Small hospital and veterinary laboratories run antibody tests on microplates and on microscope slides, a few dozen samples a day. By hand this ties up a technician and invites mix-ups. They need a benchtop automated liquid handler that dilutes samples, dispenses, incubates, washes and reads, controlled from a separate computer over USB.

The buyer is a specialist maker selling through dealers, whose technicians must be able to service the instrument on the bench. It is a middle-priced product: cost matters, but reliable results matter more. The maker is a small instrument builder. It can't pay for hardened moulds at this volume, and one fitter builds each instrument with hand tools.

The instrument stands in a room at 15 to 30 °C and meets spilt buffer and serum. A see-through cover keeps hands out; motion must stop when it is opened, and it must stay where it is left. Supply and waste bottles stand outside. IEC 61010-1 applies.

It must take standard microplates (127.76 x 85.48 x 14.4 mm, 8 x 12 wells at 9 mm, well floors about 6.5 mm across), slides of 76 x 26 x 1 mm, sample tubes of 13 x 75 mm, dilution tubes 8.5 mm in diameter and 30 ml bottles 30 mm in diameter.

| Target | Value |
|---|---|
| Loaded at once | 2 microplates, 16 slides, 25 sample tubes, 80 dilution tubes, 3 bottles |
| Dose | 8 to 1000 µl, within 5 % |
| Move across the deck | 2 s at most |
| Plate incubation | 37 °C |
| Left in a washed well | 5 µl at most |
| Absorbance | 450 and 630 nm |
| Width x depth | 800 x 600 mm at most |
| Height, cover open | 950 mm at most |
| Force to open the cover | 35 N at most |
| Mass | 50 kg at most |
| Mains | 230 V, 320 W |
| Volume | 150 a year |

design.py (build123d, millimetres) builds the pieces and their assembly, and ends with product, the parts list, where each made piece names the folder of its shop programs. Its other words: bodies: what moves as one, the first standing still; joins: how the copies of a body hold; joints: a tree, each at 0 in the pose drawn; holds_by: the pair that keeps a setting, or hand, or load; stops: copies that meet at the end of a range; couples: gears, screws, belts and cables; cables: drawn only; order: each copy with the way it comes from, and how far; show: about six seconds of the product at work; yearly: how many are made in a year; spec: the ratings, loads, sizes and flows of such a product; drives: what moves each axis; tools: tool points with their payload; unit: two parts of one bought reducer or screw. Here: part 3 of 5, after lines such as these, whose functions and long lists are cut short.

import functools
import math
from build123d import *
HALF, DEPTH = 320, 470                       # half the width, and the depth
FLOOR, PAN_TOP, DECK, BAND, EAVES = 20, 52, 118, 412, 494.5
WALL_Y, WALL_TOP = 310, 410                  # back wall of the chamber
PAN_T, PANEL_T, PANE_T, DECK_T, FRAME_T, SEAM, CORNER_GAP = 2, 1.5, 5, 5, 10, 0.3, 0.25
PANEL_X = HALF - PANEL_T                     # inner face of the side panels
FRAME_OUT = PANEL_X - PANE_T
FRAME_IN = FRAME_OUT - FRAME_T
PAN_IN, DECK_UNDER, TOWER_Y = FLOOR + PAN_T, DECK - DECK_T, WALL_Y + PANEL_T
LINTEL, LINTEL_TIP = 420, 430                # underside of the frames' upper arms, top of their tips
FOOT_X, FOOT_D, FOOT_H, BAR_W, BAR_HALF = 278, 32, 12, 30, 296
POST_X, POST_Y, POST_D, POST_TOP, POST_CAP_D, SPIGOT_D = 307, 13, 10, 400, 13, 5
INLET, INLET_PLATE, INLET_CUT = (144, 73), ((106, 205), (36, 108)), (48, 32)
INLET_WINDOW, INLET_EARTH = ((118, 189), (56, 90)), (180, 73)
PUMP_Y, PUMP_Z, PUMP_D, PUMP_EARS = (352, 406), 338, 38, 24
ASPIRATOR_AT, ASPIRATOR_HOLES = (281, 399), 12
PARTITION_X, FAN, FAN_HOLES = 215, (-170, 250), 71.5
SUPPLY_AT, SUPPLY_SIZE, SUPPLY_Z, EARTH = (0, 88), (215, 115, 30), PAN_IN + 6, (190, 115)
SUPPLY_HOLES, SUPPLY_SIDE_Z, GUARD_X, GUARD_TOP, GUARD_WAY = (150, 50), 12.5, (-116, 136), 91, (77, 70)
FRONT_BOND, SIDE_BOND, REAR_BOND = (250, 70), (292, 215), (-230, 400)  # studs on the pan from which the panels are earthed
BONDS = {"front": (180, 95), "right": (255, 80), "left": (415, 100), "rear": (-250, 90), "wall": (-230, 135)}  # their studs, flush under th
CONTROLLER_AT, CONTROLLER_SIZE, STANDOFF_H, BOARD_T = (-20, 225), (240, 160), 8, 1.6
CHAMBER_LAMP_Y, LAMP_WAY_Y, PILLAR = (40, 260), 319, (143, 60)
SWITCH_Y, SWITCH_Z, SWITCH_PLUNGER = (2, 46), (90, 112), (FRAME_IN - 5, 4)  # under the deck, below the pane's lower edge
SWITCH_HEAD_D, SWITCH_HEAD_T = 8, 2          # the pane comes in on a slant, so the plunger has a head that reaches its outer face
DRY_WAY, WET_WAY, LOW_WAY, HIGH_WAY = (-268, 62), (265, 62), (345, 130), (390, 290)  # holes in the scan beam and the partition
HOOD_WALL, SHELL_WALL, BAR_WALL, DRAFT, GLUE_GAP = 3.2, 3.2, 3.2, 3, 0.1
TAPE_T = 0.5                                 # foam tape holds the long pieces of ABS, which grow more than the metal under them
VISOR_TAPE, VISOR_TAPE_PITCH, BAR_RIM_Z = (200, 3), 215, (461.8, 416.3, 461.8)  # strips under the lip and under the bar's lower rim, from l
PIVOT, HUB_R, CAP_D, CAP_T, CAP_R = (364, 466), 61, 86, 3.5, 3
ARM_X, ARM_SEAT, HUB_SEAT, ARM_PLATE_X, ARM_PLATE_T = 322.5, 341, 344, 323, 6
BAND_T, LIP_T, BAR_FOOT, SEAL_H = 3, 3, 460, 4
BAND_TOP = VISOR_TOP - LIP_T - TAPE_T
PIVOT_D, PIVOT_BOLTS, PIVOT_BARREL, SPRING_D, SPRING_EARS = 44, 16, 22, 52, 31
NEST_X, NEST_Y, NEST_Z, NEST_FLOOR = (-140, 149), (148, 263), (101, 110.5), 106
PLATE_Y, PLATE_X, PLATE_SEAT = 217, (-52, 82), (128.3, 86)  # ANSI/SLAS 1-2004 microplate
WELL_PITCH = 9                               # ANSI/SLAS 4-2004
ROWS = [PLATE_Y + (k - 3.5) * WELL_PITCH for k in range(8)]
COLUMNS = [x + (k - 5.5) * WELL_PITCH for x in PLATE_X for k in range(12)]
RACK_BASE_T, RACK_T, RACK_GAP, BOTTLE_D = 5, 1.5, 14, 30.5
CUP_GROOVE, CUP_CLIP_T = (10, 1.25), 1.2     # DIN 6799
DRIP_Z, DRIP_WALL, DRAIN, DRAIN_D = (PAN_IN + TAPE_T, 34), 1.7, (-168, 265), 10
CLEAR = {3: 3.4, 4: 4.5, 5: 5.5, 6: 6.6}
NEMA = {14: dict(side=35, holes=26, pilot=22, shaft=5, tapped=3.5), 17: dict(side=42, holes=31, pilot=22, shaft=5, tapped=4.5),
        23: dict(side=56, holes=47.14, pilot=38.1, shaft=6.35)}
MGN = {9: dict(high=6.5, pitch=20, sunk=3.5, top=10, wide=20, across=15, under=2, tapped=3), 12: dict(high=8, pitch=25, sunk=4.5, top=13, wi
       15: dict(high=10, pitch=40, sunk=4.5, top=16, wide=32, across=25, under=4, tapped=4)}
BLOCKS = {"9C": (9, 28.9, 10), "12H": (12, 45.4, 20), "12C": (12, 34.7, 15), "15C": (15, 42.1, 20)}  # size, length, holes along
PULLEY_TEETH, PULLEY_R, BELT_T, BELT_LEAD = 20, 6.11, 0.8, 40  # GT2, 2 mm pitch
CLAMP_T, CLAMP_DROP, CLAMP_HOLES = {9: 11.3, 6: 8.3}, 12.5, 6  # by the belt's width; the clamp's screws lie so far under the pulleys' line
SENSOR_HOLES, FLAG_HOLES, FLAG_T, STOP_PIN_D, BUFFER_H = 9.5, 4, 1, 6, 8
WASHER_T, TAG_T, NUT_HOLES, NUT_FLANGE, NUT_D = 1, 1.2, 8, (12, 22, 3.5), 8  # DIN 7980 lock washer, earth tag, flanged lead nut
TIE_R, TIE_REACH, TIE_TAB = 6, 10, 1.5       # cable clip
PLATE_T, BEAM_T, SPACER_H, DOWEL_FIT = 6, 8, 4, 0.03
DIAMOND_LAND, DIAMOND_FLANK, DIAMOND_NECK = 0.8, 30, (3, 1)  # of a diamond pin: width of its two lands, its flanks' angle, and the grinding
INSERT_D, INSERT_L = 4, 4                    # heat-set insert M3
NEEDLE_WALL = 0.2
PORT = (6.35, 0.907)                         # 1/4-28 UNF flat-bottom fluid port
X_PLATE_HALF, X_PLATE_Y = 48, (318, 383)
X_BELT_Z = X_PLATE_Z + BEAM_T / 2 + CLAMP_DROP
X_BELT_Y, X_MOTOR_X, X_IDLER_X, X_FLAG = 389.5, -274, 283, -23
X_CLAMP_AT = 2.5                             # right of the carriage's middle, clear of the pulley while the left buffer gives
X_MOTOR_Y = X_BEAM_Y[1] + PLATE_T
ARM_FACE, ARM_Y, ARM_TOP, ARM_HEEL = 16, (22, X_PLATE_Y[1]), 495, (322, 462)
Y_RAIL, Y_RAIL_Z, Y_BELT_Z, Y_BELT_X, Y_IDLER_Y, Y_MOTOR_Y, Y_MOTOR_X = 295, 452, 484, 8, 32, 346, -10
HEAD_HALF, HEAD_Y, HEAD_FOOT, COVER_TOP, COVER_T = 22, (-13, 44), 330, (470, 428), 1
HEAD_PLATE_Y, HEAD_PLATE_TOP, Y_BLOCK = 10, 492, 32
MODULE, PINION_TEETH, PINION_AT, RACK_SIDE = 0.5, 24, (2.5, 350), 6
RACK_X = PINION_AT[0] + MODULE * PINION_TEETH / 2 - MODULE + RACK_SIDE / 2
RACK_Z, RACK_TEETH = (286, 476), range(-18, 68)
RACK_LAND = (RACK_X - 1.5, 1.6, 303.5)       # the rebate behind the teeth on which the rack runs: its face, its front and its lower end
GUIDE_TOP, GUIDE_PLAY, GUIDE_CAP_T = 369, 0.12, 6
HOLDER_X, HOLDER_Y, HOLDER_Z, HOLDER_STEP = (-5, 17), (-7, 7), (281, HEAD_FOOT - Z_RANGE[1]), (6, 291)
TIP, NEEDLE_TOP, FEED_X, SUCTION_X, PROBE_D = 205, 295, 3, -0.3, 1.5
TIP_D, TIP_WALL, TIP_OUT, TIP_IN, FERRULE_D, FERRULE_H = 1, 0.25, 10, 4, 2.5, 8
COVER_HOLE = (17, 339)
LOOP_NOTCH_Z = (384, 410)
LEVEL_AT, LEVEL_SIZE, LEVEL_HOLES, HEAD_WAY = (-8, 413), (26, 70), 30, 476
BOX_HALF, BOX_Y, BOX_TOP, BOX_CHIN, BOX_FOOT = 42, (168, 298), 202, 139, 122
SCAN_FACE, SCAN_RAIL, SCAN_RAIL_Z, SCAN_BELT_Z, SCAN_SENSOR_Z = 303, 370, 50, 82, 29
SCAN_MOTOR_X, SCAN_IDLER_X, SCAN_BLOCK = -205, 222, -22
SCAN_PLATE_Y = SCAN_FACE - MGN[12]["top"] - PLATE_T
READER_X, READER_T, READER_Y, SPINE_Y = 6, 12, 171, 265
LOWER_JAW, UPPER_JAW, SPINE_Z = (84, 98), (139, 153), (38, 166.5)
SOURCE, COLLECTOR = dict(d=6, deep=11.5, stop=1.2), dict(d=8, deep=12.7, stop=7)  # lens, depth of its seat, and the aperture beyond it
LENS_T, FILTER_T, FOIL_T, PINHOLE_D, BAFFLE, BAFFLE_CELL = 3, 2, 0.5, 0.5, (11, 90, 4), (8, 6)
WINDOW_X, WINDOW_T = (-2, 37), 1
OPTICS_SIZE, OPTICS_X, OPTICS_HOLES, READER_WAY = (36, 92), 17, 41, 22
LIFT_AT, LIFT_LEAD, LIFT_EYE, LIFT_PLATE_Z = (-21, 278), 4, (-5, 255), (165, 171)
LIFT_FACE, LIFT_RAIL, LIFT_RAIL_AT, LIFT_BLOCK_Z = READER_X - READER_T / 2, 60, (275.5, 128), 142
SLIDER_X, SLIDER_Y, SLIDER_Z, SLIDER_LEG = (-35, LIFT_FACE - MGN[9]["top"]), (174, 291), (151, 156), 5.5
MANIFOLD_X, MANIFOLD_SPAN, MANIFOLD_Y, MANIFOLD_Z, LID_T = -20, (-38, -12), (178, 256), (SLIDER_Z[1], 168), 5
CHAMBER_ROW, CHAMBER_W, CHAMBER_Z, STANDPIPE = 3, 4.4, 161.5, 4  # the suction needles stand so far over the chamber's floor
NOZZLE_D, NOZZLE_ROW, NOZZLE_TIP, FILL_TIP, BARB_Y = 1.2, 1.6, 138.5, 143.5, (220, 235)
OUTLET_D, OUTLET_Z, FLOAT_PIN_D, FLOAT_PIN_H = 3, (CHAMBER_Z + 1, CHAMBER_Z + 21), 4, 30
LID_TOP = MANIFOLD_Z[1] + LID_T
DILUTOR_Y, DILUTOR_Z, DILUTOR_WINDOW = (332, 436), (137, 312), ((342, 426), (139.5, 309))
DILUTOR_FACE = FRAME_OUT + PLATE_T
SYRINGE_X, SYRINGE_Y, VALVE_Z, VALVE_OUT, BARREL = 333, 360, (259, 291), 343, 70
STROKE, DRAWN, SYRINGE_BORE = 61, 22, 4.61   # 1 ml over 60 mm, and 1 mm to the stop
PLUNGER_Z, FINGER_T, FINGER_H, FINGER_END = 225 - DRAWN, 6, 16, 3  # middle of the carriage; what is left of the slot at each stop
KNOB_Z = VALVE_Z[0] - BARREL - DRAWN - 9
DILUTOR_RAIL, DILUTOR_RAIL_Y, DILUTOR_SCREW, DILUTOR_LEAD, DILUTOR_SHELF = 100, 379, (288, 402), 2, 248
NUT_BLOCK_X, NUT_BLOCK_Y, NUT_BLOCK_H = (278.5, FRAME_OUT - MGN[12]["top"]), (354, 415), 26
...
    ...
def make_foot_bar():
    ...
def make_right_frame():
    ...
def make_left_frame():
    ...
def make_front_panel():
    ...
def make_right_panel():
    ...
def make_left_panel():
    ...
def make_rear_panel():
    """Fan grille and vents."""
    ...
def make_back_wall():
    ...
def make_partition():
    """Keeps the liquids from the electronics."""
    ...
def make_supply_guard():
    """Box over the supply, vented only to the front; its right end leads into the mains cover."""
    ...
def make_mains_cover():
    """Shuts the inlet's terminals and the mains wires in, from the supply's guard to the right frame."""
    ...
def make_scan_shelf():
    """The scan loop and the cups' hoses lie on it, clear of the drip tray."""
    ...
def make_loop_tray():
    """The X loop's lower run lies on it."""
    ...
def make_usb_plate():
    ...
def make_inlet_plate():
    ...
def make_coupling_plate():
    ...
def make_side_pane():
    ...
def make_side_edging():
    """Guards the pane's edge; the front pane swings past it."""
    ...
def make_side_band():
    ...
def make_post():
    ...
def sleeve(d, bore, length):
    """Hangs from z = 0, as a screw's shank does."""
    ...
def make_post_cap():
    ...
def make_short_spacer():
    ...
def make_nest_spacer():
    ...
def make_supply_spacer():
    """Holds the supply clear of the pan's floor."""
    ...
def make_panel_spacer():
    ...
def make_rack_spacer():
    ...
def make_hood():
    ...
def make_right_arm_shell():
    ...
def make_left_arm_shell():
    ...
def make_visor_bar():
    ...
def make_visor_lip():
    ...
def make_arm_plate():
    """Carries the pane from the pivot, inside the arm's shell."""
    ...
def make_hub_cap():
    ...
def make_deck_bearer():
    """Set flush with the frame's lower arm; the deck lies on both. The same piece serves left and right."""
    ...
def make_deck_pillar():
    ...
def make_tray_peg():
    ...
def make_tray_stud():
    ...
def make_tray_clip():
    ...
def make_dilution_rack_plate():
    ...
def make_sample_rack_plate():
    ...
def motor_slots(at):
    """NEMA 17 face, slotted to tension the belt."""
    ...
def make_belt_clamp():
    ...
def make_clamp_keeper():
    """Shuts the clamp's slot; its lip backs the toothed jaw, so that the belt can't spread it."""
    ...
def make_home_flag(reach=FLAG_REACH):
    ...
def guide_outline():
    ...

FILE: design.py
def make_rack_guide():
    """Three spring plungers press the rack into the slot's rear left corner, so that it has no play either way; its teeth run clear."""
    half, (land, step, _) = (RACK_SIDE + GUIDE_PLAY) / 2, RACK_LAND
    with BuildPart() as guide:
        with BuildSketch(at_y(HEAD_PLATE_Y)):
            guide_outline()
            discs([PINION_AT], 14.5)
        extrude(amount=HEAD_PLATE_Y + half)
        block((land, RACK_X + half), about(0, half), (HEAD_FOOT, GUIDE_TOP), CUT)
        block((RACK_X - half - 0.5, land), (-half, step + 0.3), (HEAD_FOOT, GUIDE_TOP), CUT)
        clearance(GUIDE_SCREWS)
        holes(RACK_PLUNGERS, RACK_PLUNGERS.d, RACK_PLUNGERS.length + 2, -1)
    return guide.part


def make_guide_cap():
    with BuildPart() as cap:
        with BuildSketch(at_y(-(RACK_SIDE + GUIDE_PLAY) / 2)):
            guide_outline()
        extrude(amount=GUIDE_CAP_T)
        clearance(GUIDE_SCREWS)
        tapped_through(RACK_BRAKE)
    return cap.part


def make_head_cover():
    out = HEAD_HALF + COVER_T
    with BuildPart() as cover:
        extrude(folded(at_z(HEAD_FOOT), [(-out, HEAD_Y[1]), (-out, HEAD_Y[0]), (out, HEAD_Y[0]), (out, HEAD_Y[1])], COVER_T), COVER_TOP[0] - HEAD_FOOT, dir=UP)
        block((HEAD_HALF - 1, out), (2, HEAD_Y[1]), (COVER_TOP[1], COVER_TOP[0]), CUT)   # clears the carriage
        block((HEAD_HALF - 1, out), (HEAD_PLATE_Y + PLATE_T + 1.5, HEAD_Y[1]), (LOOP_NOTCH_Z[0], COVER_TOP[0]), CUT)   # and the Y loop
        block((HEAD_HALF - 1, out), (HEAD_PLATE_Y + 2, HEAD_Y[1]), LOOP_NOTCH_Z, CUT)   # where the loop passes, the cut edge lies forward of the head plate's rear face
        rods([(COVER_HOLE[0], HEAD_Y[0], COVER_HOLE[1])], BACK, 3, COVER_T, CUT)
        clearance(*HEAD_COVER_SCREWS)
    return cover.part


BACKLASH, PINION_FACE, PINION_LENGTH, PINION_HUB = 0.04, 5.5, 12, 10.5


def pinion_blank():
    with BuildPart() as blank:
        barrel(MODULE * (PINION_TEETH + 2), (0, PINION_FACE))
        barrel(PINION_HUB, (PINION_FACE, PINION_LENGTH))
    return blank.part


def make_pinion():
    """Involute teeth, 20 degrees; a tooth stands on +x, and the hub points to the motor."""
    pitch = MODULE * PINION_TEETH / 2
    base, root, tip = pitch * math.cos(math.radians(20)), pitch - 1.25 * MODULE, pitch + MODULE
    involute = lambda r: math.tan(math.acos(base / r)) - math.acos(base / r)
    half = lambda r: math.degrees((math.pi * MODULE / 2 - BACKLASH) / 2 / pitch + involute(pitch) - involute(max(r, base)))
    radii = [base + (tip - base) * k / 4 for k in range(5)]
    with BuildPart() as pinion:
        with BuildSketch():
            with BuildLine() as tooth:
                for s in (1, -1):
                    Spline(*[polar((0, 0), r, s * half(r)) for r in radii])
                    Line(polar((0, 0), root - 0.2, s * half(base)), polar((0, 0), base, s * half(base)))
                ThreePointArc(polar((0, 0), tip, half(tip)), (tip, 0), polar((0, 0), tip, -half(tip)))
                Line(polar((0, 0), root - 0.2, half(base)), polar((0, 0), root - 0.2, -half(base)))
            face = make_face(mode=Mode.PRIVATE)
            with PolarLocations(0, PINION_TEETH):
                add(face)
            Circle(root)
        extrude(amount=PINION_FACE)
        barrel(PINION_HUB, (PINION_FACE, PINION_LENGTH))
        barrel(NEMA[14]["shaft"] + 0.02, (0, PINION_LENGTH), CUT)
        rods([(0, 0, 9)], RIGHT, 3, PINION_HUB, CUT)
    return pinion.part


def rack_rebate():
    with BuildSketch(at_y(RACK_SIDE / 2)) as outline:
        rect((RACK_LAND[0] - 6, RACK_LAND[0]), (RACK_LAND[2], RACK_Z[1] + 5), 2.1)
    return outline.sketch


def make_z_rack():
    tips, step, lean = RACK_X - RACK_SIDE / 2, math.pi * MODULE, math.tan(math.radians(20))
    mouth, floor = (step / 2 + BACKLASH) / 2 + MODULE * lean, (step / 2 + BACKLASH) / 2 - 1.25 * MODULE * lean
    with BuildPart() as rack:
        block(about(RACK_X, RACK_SIDE / 2), about(0, RACK_SIDE / 2), RACK_Z)
        with BuildSketch(at_y(0)):
            with Locations(*[(tips, PINION_AT[1] + k * step) for k in RACK_TEETH]):
                Polygon((0, -mouth), (2.25 * MODULE, -floor), (2.25 * MODULE, floor), (0, mouth), align=None)
        extrude(amount=RACK_SIDE, both=True, mode=CUT)
        extrude(rack_rebate(), RACK_SIDE / 2 - RACK_LAND[1], mode=CUT)
        tapped_through(RACK_STOP, HOLDER_SCREWS)
    return rack.part


def make_probe_holder():
    with BuildPart() as holder:
        with BuildSketch(at_y(HOLDER_Y[1])) as outline:
            Polygon((HOLDER_X[0], HOLDER_Z[0]), (HOLDER_X[1], HOLDER_Z[0]), (HOLDER_X[1], HOLDER_Z[1]), (HOLDER_STEP[0], HOLDER_Z[1]), HOLDER_STEP,
                    (HOLDER_X[0], HOLDER_STEP[1]), align=None)
            round_off(outline, 1.6, HOLDER_STEP, (HOLDER_X[0], HOLDER_Z[0]), (HOLDER_X[1], HOLDER_Z[0]), (HOLDER_X[0], HOLDER_STEP[1]))
        extrude(amount=HOLDER_Y[1] - HOLDER_Y[0])
        with BuildSketch(at_y(HOLDER_Y[1])):              # seat of the rack
            rect(about(RACK_X, RACK_SIDE / 2 + 0.03), (RACK_Z[0] - 2.5, HOLDER_Z[1] + 5), 2.2)
        extrude(amount=HOLDER_Y[1] + RACK_SIDE / 2, mode=CUT)
        clearance(HOLDER_SCREWS)
        holes(FERRULES, FERRULE_D + 0.05, FERRULE_H)      # each ferrule stops on the end of its bore
        drill_point(FERRULES, FERRULE_D + 0.05, FERRULE_H)
        holes(FERRULES, PROBE_D + 0.1, HOLDER_STEP[1] - HOLDER_Z[0])
        for insert in INSERTS:                            # the set screws pull on brass
            holes(insert, INSERT_D, INSERT_SEAT)
            drill_point(insert, INSERT_D, INSERT_SEAT)
    return holder.part


def needle(d, length, wall=NEEDLE_WALL):
    with BuildPart() as tube:
        barrel(d, (-length, 0))
        barrel(d - 2 * wall, (-length, 0), CUT)
    return tube.part


def make_probe_needle():
    return needle(PROBE_D, NEEDLE_TOP - TIP - TIP_OUT)


def make_probe_tip():
    """Its bore of 0.5 throws small doses off at 3 m/s."""
    return needle(TIP_D, TIP_OUT + TIP_IN, TIP_WALL)


def make_suction_needle():
    return needle(PROBE_D, NEEDLE_TOP - TIP)


def make_needle_ferrule():
    """Soldered on the needle: it takes the set screw and sets the tip's height."""
    return sleeve(FERRULE_D, PROBE_D + 0.05, FERRULE_H)


def make_scan_beam():
    with BuildPart() as beam:
        with BuildSketch(at_y(SCAN_FACE + BEAM_T)):
            rect(about(0, FRAME_IN), (PAN_IN, DECK_UNDER))
            motor_slots((SCAN_MOTOR_X, SCAN_BELT_Z))
            discs([DRY_WAY, WET_WAY], 30)                 # wires on the left, tubes on the right
            discs([SCAN_HOME[::2]], BEAM_T)
        extrude(amount=BEAM_T)
        tapped_through(SCAN_RAIL_SCREWS, SCAN_BUFFERS, SCAN_SENSOR_SCREWS, SCAN_IDLER_SCREW)
        tapped_blind(SCAN_BEAM_SCREWS, DECK_SCREWS)
        reamed_blind(*SCAN_BEAM_PINS)
        holes(SCAN_RAIL_PINS, SCAN_RAIL_PINS.d - DOWEL_FIT, 12)
    return beam.part


def make_scan_carriage():
    with BuildPart() as plate:
        with BuildSketch(at_y(SCAN_PLATE_Y + PLATE_T)):
            rect((SCAN_BLOCK - 16, READER_X + 8), (SCAN_PLATE_FOOT, SCAN_BELT_Z - 2), 2)
        extrude(amount=PLATE_T)
        clearance(SCAN_BLOCK_SCREWS, SPINE_SCREWS)
        tapped_through(SCAN_CLAMP_SCREWS)
        tapped_blind(SCAN_FLAG_SCREWS)
    return plate.part


def make_reader_frame():
    """Reaches over and under the plate. In each of eight channels a lens sends a pencil of light through the middle of the meniscus,
    and a filter and a second lens gather it on the photodiode; the deep black bores keep the room's light out."""
    with BuildPart() as frame:
        with BuildSketch(at_x(READER_X)) as outline:
            rect((SPINE_Y, SCAN_PLATE_Y), SPINE_Z)
            for jaw in (LOWER_JAW, UPPER_JAW):
                rect((READER_Y, SPINE_Y), jaw)
            round_off(outline, 3, *[(SPINE_Y, z) for z in (*LOWER_JAW, *UPPER_JAW)])
        extrude(amount=READER_T / 2, both=True)
        for optics, glass, t, jaw, way in ((SOURCE, SOURCE_LENSES, LENS_T, LOWER_JAW, UP), (COLLECTOR, FILTERS, FILTER_T, UPPER_JAW[::-1], DOWN)):
            mouths, bore = glass.on_level(jaw[0]), optics["d"] + 0.1
            rods(mouths, way, bore, optics["deep"], CUT)
            drill_point(glass, bore, t)
            rods(mouths, way, optics["stop"], abs(jaw[1] - jaw[0]), CUT)
            lead_in(mouths, way, bore, 0.3)
        holes(LIFT_STOP, LIFT_STOP.d, READER_T)
        tapped_blind(SPINE_SCREWS, EMITTER_SCREWS, DETECTOR_SCREWS, LIFT_RAIL_SCREWS, LIFT_PLATE_SCREWS, TIE_SCREWS["scan moving"])
    return frame.part


def optics_outline():
    RectangleRounded(*BAFFLE[:2], 1.5)
    discs([(0, y) for y in about(0, OPTICS_HOLES)], 3.2)


def make_light_baffle():
    """Fills the gap between a board and its jaw, with a cell round each channel."""
    with BuildPart() as baffle:
        with BuildSketch():
            optics_outline()
            with GridLocations(0, WELL_PITCH, 1, len(ROWS)):
                RectangleRounded(*BAFFLE_CELL, 0.5, mode=CUT)
        extrude(amount=BAFFLE[2])
    return baffle.part


def make_diffuser():
    """Both LEDs of a channel light one spot of it, so that both colours take one path through the well."""
    with BuildPart() as diffuser:
        with BuildSketch():
            optics_outline()
        extrude(amount=FOIL_T)
    return diffuser.part


def make_pinhole_strip():
    with BuildPart() as strip:
        with BuildSketch():
            optics_outline()
            discs([(0, y - PLATE_Y) for y in ROWS], PINHOLE_D)
        extrude(amount=FOIL_T)
    return strip.part


def make_reader_window():
    """Keeps drips from the lower jaw's apertures and from the emitter board."""
    with BuildPart() as window:
        with BuildSketch(at_z(LOWER_JAW[1])):
            rect(WINDOW_X, (READER_Y, SPINE_Y - 3), 2)
        extrude(amount=WINDOW_T)
    return window.part


def make_lift_plate():
    """A groove locates it on the reader's spine."""
    inner, (front, back), lug = BOX_HALF - PANEL_T, (LIFT_AT[1] - 21, LIFT_AT[1] + 18), LIFT_EYE[0] - 4.5
    with BuildPart() as plate:
        with BuildSketch(at_z(LIFT_PLATE_Z[0])) as outline:
            rect(about(0, inner), (front, back), 2)
            rect((lug, inner), (LIFT_EYE[1] - 6, back), 2)
            round_off(outline, 2.2, (lug, front))
            discs([LIFT_AT], NEMA[14]["pilot"] + 0.1)
            discs([(READER_WAY, LIFT_AT[1])], 16)                # wires and tubes
        extrude(amount=PLATE_T)
        block(about(READER_X, READER_T / 2 + 0.025), BOX_Y, (LIFT_PLATE_Z[0], SPINE_Z[1]), CUT)
        lead_in([(*LIFT_AT, LIFT_PLATE_Z[1])], DOWN, NEMA[14]["pilot"] + 0.1)
        clearance(LIFT_PLATE_SCREWS, LIFT_MOTOR_SCREWS, LIFT_SENSOR)
        tapped_through(LIFT_BUFFER)
        tapped_blind(BOX_SCREWS)
    return plate.part


def make_lift_slider():
    """Its leg is screwed to the guide's block; the comb lies on its frame, with the needles through the window."""
    right, lug = SLIDER_X[1], about(LIFT_EYE[1], 5)
    with BuildPart() as slider:
        with BuildSketch(at_z(SLIDER_Z[0])) as outline:
            rect(SLIDER_X, SLIDER_Y, 2)
            rect((right - 5, LIFT_EYE[0] + 3), lug, 2)    # seen by the home sensor
            round_off(outline, 3.2, *[(right, y) for y in lug])
            rect(about(MANIFOLD_X, 4), (ROWS[0] - 4.5, ROWS[-1] + 4.5), 3.2, CUT)
            discs([LIFT_AT], NUT_D + 0.2)
        extrude(amount=SLIDER_Z[1] - SLIDER_Z[0])
        block((right - SLIDER_LEG, right), about(LIFT_RAIL_AT[0], 11), (LIFT_BLOCK_Z - 10, SLIDER_Z[0]))
        lead_in([(*LIFT_AT, SLIDER_Z[1])], DOWN, NUT_D + 0.2)
        clearance(LIFT_BLOCK_SCREWS)
        tapped_through(LIFT_NUT_SCREWS, FLOAT_PINS)
    return slider.part


def make_manifold():
    """One chamber fills eight wells, the other empties them. It floats on two pins, so that the long needles rest on the wells' floors by its weight alone.
    The needles are glued in while their tips stand on a stepped gauge."""
    with BuildPart() as manifold:
        block(MANIFOLD_SPAN, MANIFOLD_Y, MANIFOLD_Z)
        with BuildSketch(at_z(CHAMBER_Z)):
            with Locations(*[(x, PLATE_Y) for x in about(MANIFOLD_X, CHAMBER_ROW)]):
                SlotOverall(ROWS[-1] - ROWS[0] + 7, CHAMBER_W, rotation=90)
        extrude(amount=MANIFOLD_Z[1] - CHAMBER_Z, mode=CUT)
        for row, d, top in ((FILLERS, NOZZLE_D + 0.05, CHAMBER_Z), (NOZZLES, NOZZLE_D + 0.05, CHAMBER_Z), (FLOAT_PINS, FLOAT_PIN_D + 0.1, MANIFOLD_Z[1])):
            rods(row.on_level(MANIFOLD_Z[0]), UP, d, top - MANIFOLD_Z[0], CUT)
            lead_in(row.on_level(MANIFOLD_Z[0]), UP, d, 0.4)
        holes(CLEANING_PLUGS, CLEANING_PLUGS.d, CLEANING_PLUGS.length + 1)
    return manifold.part


def make_manifold_lid():
    with BuildPart() as lid:
        block(MANIFOLD_SPAN, MANIFOLD_Y, (MANIFOLD_Z[1], LID_TOP))
        rods(FLOAT_PINS.on_level(LID_TOP), DOWN, CLEAR[4], LID_T, CUT)
        rods([(*OUTLET_PORT, LID_TOP)], DOWN, OUTLET_D + 0.1, LID_T, CUT)
        tapped_through(FILL_BARB)
    return lid.part


def make_wash_needle():
    """Reaches the well's floor and empties it. It ends high in its chamber, so that no waste runs back."""
    return needle(NOZZLE_D, CHAMBER_Z + STANDPIPE - NOZZLE_TIP)


def make_fill_needle():
    """Shorter, so that it stays out of what the other draws off."""
    return needle(NOZZLE_D, CHAMBER_Z - FILL_TIP)


def make_outlet_tube():
    """Draws the waste from the chamber's floor."""
    return needle(OUTLET_D, OUTLET_Z[1] - OUTLET_Z[0])


def make_reader_cover():
    zone, t = 2 * PANEL_T, PANEL_T
    with BuildPart() as cover:
        extrude(folded(at_y(BOX_Y[1] - zone), [(BOX_HALF, BOX_FOOT), (BOX_HALF, BOX_TOP), (-BOX_HALF, BOX_TOP), (-BOX_HALF, BOX_FOOT)], t), BOX_Y[1] - BOX_Y[0] - 2 * zone, dir=FRONT)
        extrude(folded(at_x(zone - BOX_HALF), [(BOX_Y[1], BOX_FOOT), (BOX_Y[1], BOX_TOP), (BOX_Y[0], BOX_TOP), (BOX_Y[0], BOX_CHIN)], t), 2 * (BOX_HALF - zone), dir=RIGHT)
        block(about(0, BOX_HALF), (BOX_Y[0], BOX_Y[0] + t), (BOX_CHIN, BOX_TOP - zone - 1))     # the ends run on to close the corners
        block(about(0, BOX_HALF), (BOX_Y[1] - t, BOX_Y[1]), (BOX_FOOT, BOX_TOP - zone - 1))
        for x in (-BOX_HALF, BOX_HALF - t):
            block((x, x + t), (BOX_Y[0] + t + CORNER_GAP, BOX_Y[1] - t - CORNER_GAP), (BOX_FOOT, BOX_TOP - zone - 1))
        clearance(BOX_SCREWS)
    return cover.part


# ================================================================ dilutor
def make_dilutor_plate():
    with BuildPart() as plate:
        with BuildSketch(at_x(FRAME_OUT)):
            rect(DILUTOR_Y, DILUTOR_Z, 4)
            rect(about(SYRINGE_Y, FINGER_T / 2 + 0.5), about(DILUTOR_RAIL_Z, (STROKE + FINGER_H) / 2 + FINGER_END), 2.2, CUT)   # too narrow for a fingertip, and never shut
            discs([(SYRINGE_Y, VALVE_Z[1] - 13)], 21)
            discs(TUBE_HOLES, TUBE_HOLE_D)
        extrude(amount=PLATE_T)
        clearance(DILUTOR_SCREWS, SHELF_SCREWS, VALVE_SCREWS)
        tapped_through(DILUTOR_RAIL_SCREWS, DILUTOR_SENSOR_SCREWS, DILUTOR_STOPS, SYRINGE_GUARD_SCREWS)
    return plate.part


def make_dilutor_shelf():
    with BuildPart() as shelf:
        with BuildSketch(at_z(DILUTOR_SHELF)):
            rect((DILUTOR_SCREW[0] - 21, FRAME_OUT), about(DILUTOR_SCREW[1], 21), 2)
            discs([DILUTOR_SCREW], NEMA[17]["pilot"] + 0.1)
        extrude(amount=PLATE_T)
        lead_in([(*DILUTOR_SCREW, DILUTOR_SHELF + PLATE_T)], DOWN, NEMA[17]["pilot"] + 0.1)
        clearance(DILUTOR_MOTOR_SCREWS)
        tapped_blind(SHELF_SCREWS)
    return shelf.part


def make_nut_block():
    with BuildPart() as carriage:
        block(NUT_BLOCK_X, NUT_BLOCK_Y, about(PLUNGER_Z, NUT_BLOCK_H / 2))
        rods([(*DILUTOR_SCREW, SYRINGE_NUT_Z)], UP, NUT_D + 0.2, NUT_BLOCK_H, CUT)
        lead_in([(*DILUTOR_SCREW, SYRINGE_NUT_Z)], UP, NUT_D + 0.2)
        clearance(NUT_BLOCK_SCREWS, FINGER_SCREWS)
        tapped_blind(DILUTOR_FLAG_SCREWS, SYRINGE_NUT_SCREWS)
    return carriage.part


def make_plunger_finger():
    low, high = about(PLUNGER_Z, FINGER_H / 2)
    back, front, toe = DILUTOR_FACE + 1.5, SYRINGE_X - 6, SYRINGE_X + 6
    with BuildPart() as finger:
        with BuildSketch(at_y(SYRINGE_Y)) as outline:
            Polygon((NUT_BLOCK_X[1], low), (back, low), (back, KNOB_Z - 7), (toe, KNOB_Z - 7), (toe, KNOB_Z), (front, KNOB_Z), (front, high), (NUT_BLOCK_X[1], high), align=None)
            round_off(outline, 1.5, (back, low), (back, KNOB_Z - 7), (front, KNOB_Z), (front, high))
        extrude(amount=FINGER_T / 2, both=True)
        clearance(KNOB_SCREW)
        tapped_blind(FINGER_SCREWS)
    return finger.part


@functools.cache
def syringe_guard_form(inset):
    """The guard's outside; with an inset, the tool."""
    foot, top = SYRINGE_GUARD_Z
    with BuildPart() as form:
        with BuildSketch(at_x(DILUTOR_FACE)):
            rect(about(SYRINGE_Y, SYRINGE_GUARD_HALF[0] - inset), (foot + inset, top + 20), 5 - inset)
        extrude(amount=VALVE_OUT - DILUTOR_FACE - inset, taper=DRAFT)
        fillet(form.faces().sort_by(Axis.X)[-1].edges(), 3 - inset)
    return form.part


def make_syringe_guard():
    """Keeps fingers from the plunger. The valve closes it at the top; below the dilutor plate it stands clear of the side panel."""
    (foot, top), flange, low = SYRINGE_GUARD_Z, about(SYRINGE_Y, SYRINGE_GUARD_HALF[1]), DILUTOR_Z[0] + 2
    with BuildPart() as guard:
        add(syringe_guard_form(0))
        block((DILUTOR_FACE, DILUTOR_FACE + SYRINGE_GUARD_T), flange, (low, top + 5))
        add(syringe_guard_form(SYRINGE_GUARD_T), mode=CUT)
        split(bisect_by=at_z(top), keep=Keep.BOTTOM)
        block((DILUTOR_FACE - 1, HALF + 1), flange, (foot - 1, low), CUT)
        clearance(SYRINGE_GUARD_SCREWS)
    return guard.part


# ================================================================ circuit boards
LEVEL_SCREW_HOLES = [(0, y) for y in about(0, LEVEL_HOLES)]
OPTICS_SCREW_HOLES = [(READER_X - OPTICS_X, y) for y in about(0, OPTICS_HOLES)]

def board(size, screws):
    with BuildPart() as bare:
        with BuildSketch():
            Rectangle(*size)
            discs(screws, 3.2)
        extrude(amount=BOARD_T)
    return bare.part


def make_controller_board():
    return board(CONTROLLER_SIZE, CONTROLLER_HOLES)


def make_level_board():
    return board(LEVEL_SIZE, LEVEL_SCREW_HOLES)


def make_emitter_board():
    return board(OPTICS_SIZE, OPTICS_SCREW_HOLES)


def make_detector_board():
    return board(OPTICS_SIZE, OPTICS_SCREW_HOLES)


STANDARD = {"Cap": "ISO4762", "Button": "ISO7380", "Flat": "ISO10642", "Set": "ISO4026"}


@functools.cache
def screw(name):
    kind, size = name.split()[0], name.split()[-1]
    d, length = map(float, size[1:].split("x"))
    with BuildPart() as part:
        barrel(d, (-length, 0))
        if kind == "Cap":
            top = d
            barrel({3: 5.5, 4: 7, 5: 8.5}[d], (0, top))
        elif kind == "Button":
            top = 0.55 * d
            turned((0, 0), (0.95 * d, 0), (0.95 * d, 0.08 * d), (0.8 * d, 0.27 * d), (0.4 * d, top), (0, top))
        else:
            top = 0
            if kind == "Flat":
                Cone(d / 2, 1.12 * d, 0.62 * d, align=HIGH)
        with BuildSketch(at_z(top)):
            RegularPolygon((0.25 if kind == "Set" else 0.32) * d, 6, major_radius=False)
        extrude(amount=-0.35 * d, mode=CUT)
    return part.part


@functools.cache
def dowel(d, length):
    with BuildPart() as pin:
        barrel(d, (0, length))
        chamfer(pin.edges().filter_by(GeomType.CIRCLE), d / 10)
    return pin.part


@functools.cache
def diamond_pin(d, length):
    """Hangs from z = 0. Its lower half is round; the upper is ground away to two lands on x, which are set square to the line to the round pin."""
    land = DIAMOND_LAND / 2
    waist = land + d / 2 * math.tan(math.radians(DIAMOND_FLANK))
    with BuildPart() as pin:
        barrel(d, (-length, 0))
        chamfer(pin.edges().filter_by(GeomType.CIRCLE), d / 10)
        with BuildSketch() as relief:
            Circle(d)
            Polygon((d / 2, land), (0, waist), (-d / 2, land), (-d / 2, -land), (0, -waist), (d / 2, -land), align=None, mode=CUT)
        extrude(relief.sketch, -length / 2, mode=CUT)
        with BuildSketch(at_z(-length / 2)) as neck:
            Circle(d)
            Circle(DIAMOND_NECK[0] / 2, mode=CUT)
        extrude(neck.sketch, DIAMOND_NECK[1], mode=CUT)
    return pin.part


def hexagon(flats, z):
    with BuildSketch(at_z(z[0])) as outline:
        RegularPolygon(flats / 2, 6, major_radius=False)
    extrude(outline.sketch, z[1] - z[0])


@functools.cache
def nut(d, flats, high):
    with BuildPart() as part:
        hexagon(flats, (0, high))
        barrel(d, (0, high), CUT)
    return part.part


@functools.cache
def clinch_nut(d):
    body, shank, high = {3: (6.3, 4.2, 1.5), 4: (7.9, 5.4, 2)}[d]
    with BuildPart() as part:
        turned((d / 2, -0.9), (shank / 2, -0.9), (shank / 2, 0), (body / 2, 0), (body / 2, high), (d / 2, high))
    return part.part


@functools.cache
def standoff():
    with BuildPart() as part:
        barrel(4.2, (0, STANDOFF_H))
        barrel(3, (0, STANDOFF_H), CUT)
    return part.part


@functools.cache
def earth_stud():
    with BuildPart() as part:
        barrel(4, (0, 12))
    return part.part


@functools.cache
def washer(d, bore, t):
    with BuildPart() as part:
        barrel(d, (0, t))
        barrel(bore, (0, t), CUT)
    return part.part


@functools.cache
def tape(size):
    with BuildPart() as strip:
        Box(*size, TAPE_T, align=LOW)
    return strip.part


@functools.cache
def heat_insert():
    """Hangs from z = 0."""
    with BuildPart() as insert:
        barrel(INSERT_D, (-INSERT_L, 0))
        barrel(3, (-INSERT_L, 0), CUT)
    return insert.part


@functools.cache
def e_clip():
    """DIN 6799, open toward +x."""
    with BuildPart() as part:
        with BuildSketch():
            Circle(CUP_GROOVE[0])
            Circle(CUP_GROOVE[0] / 2, mode=CUT)
            rect((0, CUP_GROOVE[0]), about(0, 4.2), mode=CUT)
        extrude(amount=CUP_CLIP_T)
    return part.part


@functools.cache
def snap_bush(d, length):
    """Its collar stands on z = 0, its lip catches behind the hole."""
    r = d / 2
    with BuildPart() as part:
        turned((r - 1, -length - 2), (r - 0.3, -length - 2), (r + 0.4, -length), (r - 0.05, -length), (r - 0.05, 0), (r + 1.5, 0), (r + 1.5, 1.2), (r - 1, 1.2))
    return part.part


@functools.cache
def ribbed_bush(d, length):
    """For a hole that a sensor covers on the far side: three barbs grip it."""
    r = d / 2
    barbs = [point for k in (3, 2, 1) for point in ((r - 0.3, -2 * k - 1.5), (r + 0.04, -2 * k - 0.5), (r + 0.04, -2 * k), (r - 0.3, -2 * k))]
    with BuildPart() as part:
        turned((r - 1, -length), (r - 0.3, -length), *barbs, (r - 0.3, 0), (r + 1.5, 0), (r + 1.5, 1.2), (r - 1, 1.2))
    return part.part


@functools.cache
def cable_clip():
    """The screw's head bears on z = 0; the eye lies along x."""
    with BuildPart() as part:
        block(about(0, 4.5), (-4.5, TIE_REACH), (-TIE_TAB, 0))
        rods([(-4.5, TIE_REACH, TIE_R - TIE_TAB + 0.05)], RIGHT, 2 * TIE_R, 9)
        rods([(-4.5, TIE_REACH, TIE_R - TIE_TAB)], RIGHT, 2 * TIE_R - 2, 9, CUT)
        barrel(3.3, (-TIE_TAB, 0), CUT)
    return part.part


@functools.cache
def spring_plunger():
    with BuildPart() as part:
        turned((0, 0), (1.5, 0), (1.5, -6.6), (0.65, -6.6), (0.3, -6.97), (0, -6.97))
        block(about(0, 2), about(0, 0.2), (-0.6, 0), CUT)
    return part.part


@functools.cache
def pillar(d, high, stud):
    """Hexagon spacer, male and female."""
    with BuildPart() as part:
        hexagon({3: 5.5, 4: 7}[d], (0, high))
        barrel(d, (-stud, 0))
        barrel(d, (high - 8, high), CUT)
    return part.part


@functools.cache
def foot():
    with BuildPart() as part:
        barrel(FOOT_D, (0, FOOT_H))
        fillet(part.edges().filter_by(GeomType.CIRCLE).sort_by(Axis.Z)[-1], 4)
        barrel(6, (-7, 0))
    return part.part


@functools.cache
def buffer():
    with BuildPart() as part:
        barrel(8, (0, BUFFER_H))
        barrel(3, (-6, 0))
    return part.part


@functools.cache
def stop_pin():
    with BuildPart() as part:
        barrel(STOP_PIN_D, (0, 10))
        barrel(4, (-6, 0))
    return part.part


def stepper(size, length):
    """Face on z = 0, body below."""
    side, spots, pilot = NEMA[size]["side"], square(0, 0, NEMA[size]["holes"]), NEMA[size]["pilot"]
    with BuildPart() as motor:
        block(about(0, side / 2), about(0, side / 2), (-length, 0))
        chamfer(motor.edges().filter_by(Axis.Z), 2 if size == 23 else 3)
        barrel(pilot, (0, 1.6))
        barrel(NEMA[size]["shaft"] + 0.06, (4 - length, 1.6), CUT)
        if size == 23:
            rods([(x, y, 0) for x, y in spots], DOWN, 5, 5, CUT)
            for x, y in spots:
                block(about(x * 1.1, 7.5), about(y * 1.1, 7.5), (-length, -5), CUT)
        else:
            rods([(x, y, 0) for x, y in spots], DOWN, 3, NEMA[size]["tapped"], CUT)
    return motor.part


def rotor(size, length, shaft, flat=True):
    d = NEMA[size]["shaft"]
    with BuildPart() as part:
        barrel(d, (4.05 - length, shaft))
        if flat:
            block((d / 2 - 0.5, d), about(0, d), (3, shaft), CUT)
    return part.part


@functools.cache
def float_pin():
    """Shoulder screw; its head is the comb's upper stop."""
    r, top = FLOAT_PIN_D / 2, FLOAT_PIN_H
    with BuildPart() as pin:
        turned((0, -5), (1.2, -5), (1.5, -4.7), (1.5, 0), (r, 0), (r, top), (3.5, top), (3.5, top + 1.7), (3.2, top + 2), (0, top + 2))
    return pin.part


@functools.cache
def lens(d):
    """Plano-convex; its crown lies at z = 0."""
    rim = (d / 2, 1 - LENS_T)
    with BuildPart() as part:
        with BuildSketch(Plane.XZ):
            with BuildLine():
                Polyline((0, 0), (0, -LENS_T), (d / 2, -LENS_T), rim)
                TangentArc((0, 0), rim, tangent=(1, 0))
            make_face()
        revolve(axis=Axis.Z)
    return part.part


@functools.cache
def band_filter():
    with BuildPart() as part:
        barrel(COLLECTOR["d"], (-FILTER_T, 0))
    return part.part


def drain_screw():
    """Hollow; its flat head seals on the tray's floor at z = 0."""
    with BuildPart() as part:
        turned((3, -11), (DRAIN_D / 2, -11), (DRAIN_D / 2, 0), (8, 0), (7, 1), (3, 1))
    return part.part


def drain_elbow():
    """Hangs from z = 0; its barb takes a hose to the waste bottle."""
    with BuildPart() as part:
        hexagon(14, (-17, 0))
        rods([(0, 0, -12.5)], BACK, 7, 22)
        barrel(DRAIN_D, (-9, 0), CUT)
        barrel(6, (-15, 0), CUT)
        rods([(0, 0, -12.5)], BACK, 4.5, 22, CUT)
    return part.part


def lead_nut(high):
    """Its flange bears on z = 0."""
    with BuildPart() as part:
        with BuildSketch():
            RectangleRounded(*NUT_FLANGE[:2], 3)
            discs([(0, y) for y in about(0, NUT_HOLES)], CLEAR[3])
        extrude(amount=-NUT_FLANGE[2])
        barrel(NUT_D, (0, high))
        barrel(5.06, (-NUT_FLANGE[2], high), CUT)
    return part.part


def wheel(belt):
    """Twenty grooves between two flanges, about the belt's middle."""
    half = belt / 2 + 0.5
    with BuildSketch(at_z(-half)) as teeth:
        Circle(PULLEY_R)
        with PolarLocations(PULLEY_R - 0.2, PULLEY_TEETH):
            Circle(0.55, mode=CUT)
    extrude(teeth.sketch, 2 * half)
    barrel(18, (-half - 1, -half))
    barrel(18, (half, half + 1))


def pulley(belt, bore):
    with BuildPart() as part:
        wheel(belt)
        barrel(16, (-belt / 2 - 9, -belt / 2 - 1.5))
        barrel(bore + 0.02, (-20, 20), CUT)
        rods([(0, 0, -belt / 2 - 5)], RIGHT, 3, 9, CUT)
    return part.part


def idler(belt):
    with BuildPart() as part:
        wheel(belt)
        barrel(7.06, (-20, 20), CUT)
    return part.part


def idler_sleeve(belt, reach):
    """Inner rings of the idler's bearings, with the collar that stands on the plate."""
    half = belt / 2 + 1.5
    with BuildPart() as part:
        turned((2.05, -reach), (4.5, -reach), (4.5, -half - 0.1), (3.5, -half - 0.1), (3.5, half + 0.1), (4, half + 0.1), (4, half + 0.5), (2.05, half + 0.5))
    return part.part


def belt(span, width):
    """From the motor's pulley at the origin along +x."""
    with BuildPart() as part:
        with BuildSketch():
            with Locations((span / 2, 0)):
                SlotCenterToCenter(span, 2 * (PULLEY_R + BELT_T))
                SlotCenterToCenter(span, 2 * PULLEY_R, mode=CUT)
        extrude(amount=width / 2, both=True)
    return part.part


def rail_section(size, play):
    high = MGN[size]["high"]
    rect(about(0, size / 2 + play), (0, high + play))
    for s in (1, -1):
        rect(about(s * size / 2, 1 - play), about(high - 2.5, 1 - play), mode=CUT)


def rail(size, length):
    high, sunk = MGN[size]["high"], MGN[size]["sunk"]
    with BuildPart() as part:
        with BuildSketch(at_x(0)):
            rail_section(size, 0)
        extrude(amount=length / 2, both=True)
        rods([(x, 0, 0) for x in rail_holes(size, length)], UP, 3.5, high, CUT)
        rods([(x, 0, high - sunk) for x in rail_holes(size, length)], UP, 6, sunk, CUT)
    return part.part


@functools.cache
def rail_block(kind):
    size, length, along = BLOCKS[kind]
    m = MGN[size]
    with BuildPart() as part:
        block(about(0, length / 2), about(0, m["wide"] / 2), (m["under"], m["top"] - 0.5))     # end caps with wipers
        block(about(0, length / 2 - 5), about(0, m["wide"] / 2), (m["under"], m["top"]))
        with BuildSketch(at_x(0)):
            rail_section(size, 0.03)
        extrude(amount=length, both=True, mode=CUT)
        rods([(x, y, m["top"]) for x, y in square(0, 0, along, m["across"])], DOWN, 3, m["tapped"], CUT)
    return part.part


def slot_sensor():
    with BuildPart() as part:
        block(about(0, 12.5), about(0, 6), (0, 2.5))
        block(about(0, 3.5), about(0, 6), (0, 12))
        block(about(0, 3.5), about(0, 1.5), (4, 12), CUT)
        rods([(x, 0, 0) for x in about(0, SENSOR_HOLES)], UP, 3.2, 2.5, CUT)
    return part.part


@functools.cache
def barrel_sensor():
    with BuildPart() as part:
        barrel(5, (-20, 0))
    return part.part


@functools.cache
def friction_pivot():
    """Fixed part: flange, and shaft with a slot for the spring's inner end."""
    with BuildPart() as part:
        turned((0, 0), (PIVOT_D / 2, 0), (PIVOT_D / 2, 4.5), (6, 4.5), (6, 14.05), (9, 14.05), (9, 16.5), (6, 16.5), (6, 29), (0, 29))
        block(about(0, 7), about(0, 0.8), (18, 29), CUT)
        rods([(*polar((0, 0), PIVOT_BOLTS, a), 0) for a in (0, 120, 240)], UP, 4, 4.5, CUT)
    return part.part


@functools.cache
def friction_hub():
    top = ARM_PLATE_X - FRAME_OUT
    with BuildPart() as part:
        turned((6.03, 4.5), (PIVOT_D / 2, 4.5), (PIVOT_D / 2, top), (PIVOT_BARREL / 2, top), (PIVOT_BARREL / 2, 14), (6.03, 14))
        rods([(*polar((0, 0), PIVOT_BOLTS, a), 4.5) for a in (0, 120, 240)], UP, 4, top - 4.5, CUT)
    return part.part


@functools.cache
def spring_case():
    """Comes wound, with case and arbor locked by a pin. The pin is drawn once the screws are tight, and goes back in before they are loosened.
    The two cases face away from each other, so their spirals are of opposite hands, and both lift the visor.
    Stands on two ears, clear of the pivot's screws."""
    with BuildPart() as part:
        with BuildSketch():
            SlotCenterToCenter(2 * SPRING_EARS, 9, rotation=90)
            Circle(SPRING_D / 2 - 3, mode=CUT)
            discs([(0, y) for y in about(0, SPRING_EARS)], CLEAR[4])
        extrude(amount=5)
        barrel(SPRING_D, (2.5, 14))
        barrel(12.6, (2.5, 14), CUT)
        rods([(10, 0, 14)], DOWN, 4, 9, CUT)              # for the locking pin
        for x in about(0, SPRING_D / 2):                  # spanner flats
            block(about(x, 1), about(0, 10), (8, 14), CUT)
    return part.part


VALVE_PORTS = [((SYRINGE_X, SYRINGE_Y, VALVE_Z[0]), UP), ((SYRINGE_X, SYRINGE_Y, VALVE_Z[1]), DOWN), ((VALVE_OUT, SYRINGE_Y, VALVE_Z[0] + 11), LEFT)]


def syringe_valve():
    with BuildPart() as part:
        block((DILUTOR_FACE, VALVE_OUT), about(SYRINGE_Y, 15), VALVE_Z)
        fillet(part.edges().filter_by(Axis.X), 6)
        rods([(DILUTOR_FACE, SYRINGE_Y, VALVE_Z[1] - 13)], LEFT, 20, 36)
        for mouth, way in VALVE_PORTS:
            rods([mouth], way, PORT[0], 5, CUT)
        holes(VALVE_SCREWS, 3, VALVE_SCREWS.length + 1)
    return part.part


@functools.cache
def tube_fitting():
    with BuildPart() as part:
        turned((1, -5), (PORT[0] / 2, -5), (PORT[0] / 2, 0), (4, 0), (4, 5), (2.5, 7), (1, 7))
    return part.part


def syringe_barrel():
    r = SYRINGE_BORE / 2
    with BuildPart() as part:
        turned((0.5, 5), (PORT[0] / 2, 5), (PORT[0] / 2, 0), (5, 0), (5, -7), (4.2, -7), (4.2, 6 - BARREL), (5, 6 - BARREL), (5, -BARREL), (r, -BARREL), (r, -3), (0.5, -3))
    return part.part


def syringe_plunger():
    r, top = SYRINGE_BORE / 2 - 0.02, BARREL + 5.8
    with BuildPart() as part:
        turned((1.5, 0), (4, 0), (4, 8), (1.5, 8), (1.5, top - 6), (r, top - 6), (r, top), (0, top), (0, 6), (1.5, 6))
    return part.part


@functools.cache
def pump():
    """Flange on z = 0, head through the wall above it, motor below."""
    with BuildPart() as part:
        with BuildSketch():
            SlotCenterToCenter(2 * PUMP_EARS, 12)
            Circle(PUMP_D / 2 + 3)
            discs([(x, 0) for x in about(0, PUMP_EARS)], 3.3)
        extrude(amount=-3)
        barrel(PUMP_D, (0, 23))
        barrel(PUMP_D - 6, (19, 23), CUT)
        rods([(*polar((0, 0), 8.5, a), 19) for a in (0, 120, 240)], UP, 10, 3)      # rollers
        barrel(27, (-45, -3))
        rods([(0, y, -3) for y in about(0, 17.5)], DOWN, 4, 10)
    return part.part


def aspirator():
    """Stands on z = 0, its head over the origin, its barbs to the front."""
    with BuildPart() as part:
        block(about(0, 19), about(0, 15), (0, 30))
        rods([(0, 15, 15)], BACK, 28, 46)
        rods([(x, -15, 18) for x in about(0, 9)], FRONT, 4, 8)
        rods([(x, 0, 0) for x in about(0, ASPIRATOR_HOLES)], UP, 3, 8, CUT)
    return part.part


@functools.cache
def selector_valve():
    with BuildPart() as part:
        block(about(0, 11), about(0, 12), (0, 18))
        rods([(11, 0, 10)], RIGHT, 16, 30)
        rods([(-11, y, 12) for y in (-7, 0, 7)], LEFT, 3.5, 8)
        rods([(0, y, 0) for y in (-8, 8)], UP, 3, 8, CUT)
    return part.part


@functools.cache
def panel_socket(bore):
    """M8 bulkhead body: a quick coupling for a bottle, or the socket for the bottles' float switches."""
    with BuildPart() as part:
        barrel(13, (0, 9))
        barrel(8, (-8, 0))
        barrel(4, (-16, -8))
        barrel(bore, (2, 9), CUT)
        if bore < 8:
            barrel(2, (-16, 2), CUT)
    return part.part


@functools.cache
def hose_barb():
    with BuildPart() as part:
        hexagon(5, (0, 3))
        barrel(3, (-6, 0))
        barrel(3.4, (3, 9))
        barrel(1.5, (-6, 9), CUT)
    return part.part


def power_supply():
    with BuildPart() as part:
        Box(*SUPPLY_SIZE, align=LOW)
        block((SUPPLY_SIZE[0] / 2 - 14, SUPPLY_SIZE[0] / 2), about(0, 48), (16, SUPPLY_SIZE[2]), CUT)   # terminal strip
        rods([(-55, 0, SUPPLY_SIZE[2])], DOWN, 56, 2, CUT)
        rods([(x, y, 0) for x, y in square(0, 0, *SUPPLY_HOLES)], UP, 4, 5, CUT)
        for s in (1, -1):
            rods([(x, s * SUPPLY_SIZE[1] / 2, SUPPLY_SIDE_Z) for x in about(0, SUPPLY_HOLES[0] / 2)], (0, -s, 0), 4, 5, CUT)
    return part.part


def mains_inlet():
    """Snaps into its plate: IEC 60320 C14, rocker and fuse drawer."""
    w, h = INLET_CUT
    with BuildPart() as part:
        block(about(0, w / 2 + 4), about(0, h / 2 + 4), (0, 2.5))
        block(about(0, w / 2 - 0.1), about(0, h / 2 - 0.1), (-38, 0))
        for s in (1, -1):                                 # catches
            with BuildSketch(at_y(0)):
                Polygon((s * (w / 2 - 0.2), -PANEL_T), (s * (w / 2 + 0.5), -PANEL_T), (s * (w / 2 - 0.2), -8), align=None)
            extrude(amount=5, both=True)
        with BuildSketch(at_z(2.5)) as mouth:
            rect((-21, -4), about(0, 12.2))
            chamfer(mouth.vertices().group_by(Axis.X)[0], 4)
            for x, y in ((-10, -7), (-10, 7), (-14, 0)):
                rect(about(x, 2), about(y, 1), mode=CUT)
        extrude(amount=-16, mode=CUT)
        block((0, 7), about(0, 12), (2.5, 3.3))
        block((10, 21), about(0, 9), (2.5, 5.5))
    return part.part


def usb_socket():
    with BuildPart() as part:
        turned((0, 2), (14, 2), (15, 1), (15, 0), (12, 0), (12, -PANEL_T), (12.6, -PANEL_T), (12, -6), (12, -26), (0, -26))
        block(about(0, 4.3), about(0, 4), (-8, 2), CUT)    # USB type B
    return part.part


def push_button():
    with BuildPart() as part:
        turned((0, 4), (9, 3.5), (9, 2), (10.5, 2), (10.5, 4), (15, 3), (16.5, 0), (12.5, 0), (12.5, -14), (10, -14), (10, -34), (0, -34))
    return part.part


@functools.cache
def indicator():
    with BuildPart() as part:
        turned((0, 2.5), (1.5, 2.2), (2.5, 1), (4, 1), (4, 0), (3, 0), (3, -PANEL_T), (3.4, -PANEL_T), (3, -5), (3, -16), (0, -16))
    return part.part


def fan():
    with BuildPart() as part:
        with BuildSketch():
            RectangleRounded(80, 80, 4)
            Circle(38, mode=CUT)
            Circle(16)
            Rectangle(77, 4)
            Rectangle(4, 77)
            discs(square(0, 0, FAN_HOLES), CLEAR[4])
        extrude(amount=25)
    return part.part


def chamber_lamp():
    half = (CHAMBER_LAMP_Y[1] - CHAMBER_LAMP_Y[0]) / 2
    with BuildPart() as part:
        block(about(0, 4.5), about(0, half + 5), (-2, 0))
        block(about(0, 4.5), about(0, half - 5), (-7, 0))
        rods([(0, y, -2) for y in about(0, half)], UP, 3.2, 2, CUT)
    return part.part


def cover_switch():
    """Its plunger is drawn pushed 1.5 mm past its switching point by the pane's lower edge: it opens as the seal leaves the deck."""
    with BuildPart() as part:
        block((FRAME_IN - 10, FRAME_IN), SWITCH_Y, SWITCH_Z)
        rods([(*SWITCH_PLUNGER, SWITCH_Z[1])], UP, 4, DECK + SEAL_H - SWITCH_Z[1])
        rods([(*SWITCH_PLUNGER, DECK + SEAL_H)], DOWN, SWITCH_HEAD_D, SWITCH_HEAD_T)
        fillet(part.faces().sort_by(Axis.Z)[-1].edges(), 0.5)
        holes(SWITCH_SCREWS, 3.2)
    return part.part


def nest_heater():
    """Covers the nest's underside, with a rung between each two columns of wells."""
    with BuildPart() as part:
        with BuildSketch(at_z(NEST_Z[0])):
            rect((NEST_X[0] + 18, NEST_X[1] - 3), (NEST_Y[0] + 10, NEST_Y[1] - 2), 4)
            slots([(x, PLATE_Y) for x in COLUMNS], ROWS[-1] - ROWS[0] + 5, 4, 90)
        extrude(amount=-FOIL_T)
        block(about(0, 10), (159, 167), (NEST_Z[0] - 5, NEST_Z[0]))      # thermistor and thermal fuse
    return part.part


# ================================================================ assembly
SCAN_BELT_Y = SCAN_FACE - (ARM_FACE - Y_BELT_X)
X_WHEEL, X_IDLER = (place((x, X_BELT_Y, X_BELT_Z), FRONT) for x in (X_MOTOR_X, X_IDLER_X))
Y_WHEEL, Y_IDLER = ARM * place((Y_BELT_X, Y_MOTOR_Y, Y_BELT_Z), RIGHT, FRONT), ARM * place((Y_BELT_X, Y_IDLER_Y, Y_BELT_Z), LEFT)
SCAN_WHEEL, SCAN_IDLER = (place((x, SCAN_BELT_Y, SCAN_BELT_Z), FRONT) for x in (SCAN_MOTOR_X, SCAN_IDLER_X))
X_MOTOR = place((X_MOTOR_X, X_MOTOR_Y, X_BELT_Z), FRONT)
Y_MOTOR = ARM * place((Y_MOTOR_X, Y_MOTOR_Y, Y_BELT_Z), RIGHT, FRONT)
Z_MOTOR = HEAD * place((PINION_AT[0], HEAD_PLATE_Y + PLATE_T, PINION_AT[1]), FRONT)
PINION = HEAD * place((PINION_AT[0], -PINION_FACE / 2, PINION_AT[1]), BACK)
SCAN_MOTOR = place((SCAN_MOTOR_X, SCAN_FACE + BEAM_T, SCAN_BELT_Z), FRONT)
LIFT_MOTOR = READER * place((*LIFT_AT, LIFT_PLATE_Z[1]), DOWN)
SYRINGE_MOTOR = place((*DILUTOR_SCREW, DILUTOR_SHELF + PLATE_T), DOWN)
X_CLAMP = ARM * place((X_CLAMP_AT, X_PLATE_Y[1], X_BELT_Z - CLAMP_DROP), BACK, LEFT)
Y_CLAMP = HEAD * place((HEAD_HALF + PLATE_T, Y_BLOCK, Y_BELT_Z - CLAMP_DROP), RIGHT, BACK)
SCAN_CLAMP = READER * place((SCAN_BLOCK, SCAN_PLATE_Y + PLATE_T, SCAN_BELT_Z - CLAMP_DROP), BACK, LEFT)
OPTICS = READER * Pos(READER_X, PLATE_Y, 0)
PIVOTS = [place((FRAME_OUT, *PIVOT), RIGHT, BACK), place((-FRAME_OUT, *PIVOT), LEFT, BACK)]
RIGHT_SPRING, LEFT_SPRING = (at * Pos(0, 0, ARM_PLATE_X + ARM_PLATE_T - FRAME_OUT) for at in PIVOTS)
EARTHS = [("Base pan", (*EARTH, FLOOR), UP, PAN_T), ("Inlet plate", (HALF + PANEL_T, *INLET_EARTH), LEFT, PANEL_T),   # sheet, the stud's head, its way, thickness
          *[("Base pan", (*stud, FLOOR), UP, PAN_T) for stud in (FRONT_BOND, SIDE_BOND, REAR_BOND)],
          ("Front panel", (BONDS["front"][0], 0, BONDS["front"][1]), BACK, PANEL_T), ("Right panel", (HALF, *BONDS["right"]), LEFT, PANEL_T),
          ("Left panel", (-HALF, *BONDS["left"]), RIGHT, PANEL_T), ("Rear panel", (BONDS["rear"][0], DEPTH, BONDS["rear"][1]), FRONT, PANEL_T),
          ("Back wall", (BONDS["wall"][0], WALL_Y, BONDS["wall"][1]), BACK, PANEL_T)]
RACK_LEVELS = (RACK_TOP - 2 * RACK_T - RACK_GAP, RACK_TOP - RACK_T)


def set_screw_at(shaft, z, length):
    """Its tip bears on the flat of a motor's shaft."""
    return place((shaft / 2 - 0.5 + length, 0, z), RIGHT)


if __name__ == "__main__":
    foot_bar, side_pane, side_edging, side_band, arm_plate, hub_cap = make_foot_bar(), make_side_pane(), make_side_edging(), make_side_band(), make_arm_plate(), make_hub_cap()
    post, post_cap, deck_pillar, narrow_clamp, keeper, home_flag = make_post(), make_post_cap(), make_deck_pillar(), make_belt_clamp(), make_clamp_keeper(), make_home_flag()
    tray_peg, tray_stud, tray_clip, dilution_plate, sample_plate = make_tray_peg(), make_tray_stud(), make_tray_clip(), make_dilution_rack_plate(), make_sample_rack_plate()
    short_spacer, nest_spacer, supply_spacer, panel_spacer, rack_spacer = make_short_spacer(), make_nest_spacer(), make_supply_spacer(), make_panel_spacer(), make_rack_spacer()
    ferrule, wash_needle, fill_needle, baffle, deck_bearer = make_needle_ferrule(), make_wash_needle(), make_fill_needle(), make_light_baffle(), make_deck_bearer()
    sensor, nema17, shaft17, pulley6, idler6, sleeve6 = slot_sensor(), stepper(17, 34), rotor(17, 34, 24), pulley(6, 5), idler(6), idler_sleeve(6, ARM_FACE - Y_BELT_X)
    assembly = Compound(children=[
        HERE * make_base_pan(),  # Base pan-1
        *[at * foot_bar for at in (HERE, Pos(0, DEPTH, 0) * Rot(0, 0, 180))],  # Foot bar
        HERE * make_right_frame(),  # Right frame-1
        HERE * make_left_frame(),  # Left frame-1
        HERE * make_front_panel(),  # Front panel-1
        HERE * make_right_panel(),  # Right panel-1
        HERE * make_left_panel(),  # Left panel-1
        HERE * make_rear_panel(),  # Rear panel-1
        HERE * make_back_wall(),  # Back wall-1
        HERE * make_partition(),  # Partition-1
        HERE * make_supply_guard(),  # Supply guard-1
        HERE * make_mains_cover(),  # Mains cover-1
        HERE * make_scan_shelf(),  # Scan shelf-1
        HERE * make_loop_tray(),  # Loop tray-1
        HERE * make_usb_plate(),  # USB plate-1
        HERE * make_inlet_plate(),  # Inlet plate-1
        HERE * make_coupling_plate(),  # Coupling plate-1
        *[Pos(x, 0, 0) * side_pane for x in (0, -FRAME_OUT - PANEL_X)],  # Side pane
        *[Pos(x, 0, 0) * side_edging for x in (0, -FRAME_OUT - PANEL_X)],  # Side edging
        *[Pos(x, 0, 0) * side_band for x in (0, -HALF - PANEL_X)],  # Side band
        *[Pos(x, POST_Y, DECK) * post for x in (POST_X, -POST_X)],  # Post
        *[Pos(x, POST_Y, LINTEL) * post_cap for x in (POST_X, -POST_X)],  # Post cap
        HERE * make_hood(),  # Hood-1
        HERE * make_right_arm_shell(),  # Right arm shell-1
        HERE * make_left_arm_shell(),  # Left arm shell-1
        HERE * make_visor_bar(),  # Visor bar-1
        HERE * make_visor_lip(),  # Visor lip-1
        *[Pos(k * VISOR_TAPE_PITCH, -BAND_T / 2, BAND_TOP) * tape(VISOR_TAPE) for k in (-1, 0, 1)],  # Lip tape
        *[Pos(k * VISOR_TAPE_PITCH, -BAND_T, z) * Rot(90, 0, 0) * tape(VISOR_TAPE) for k, z in enumerate(BAR_RIM_Z, -1)],  # Bar tape
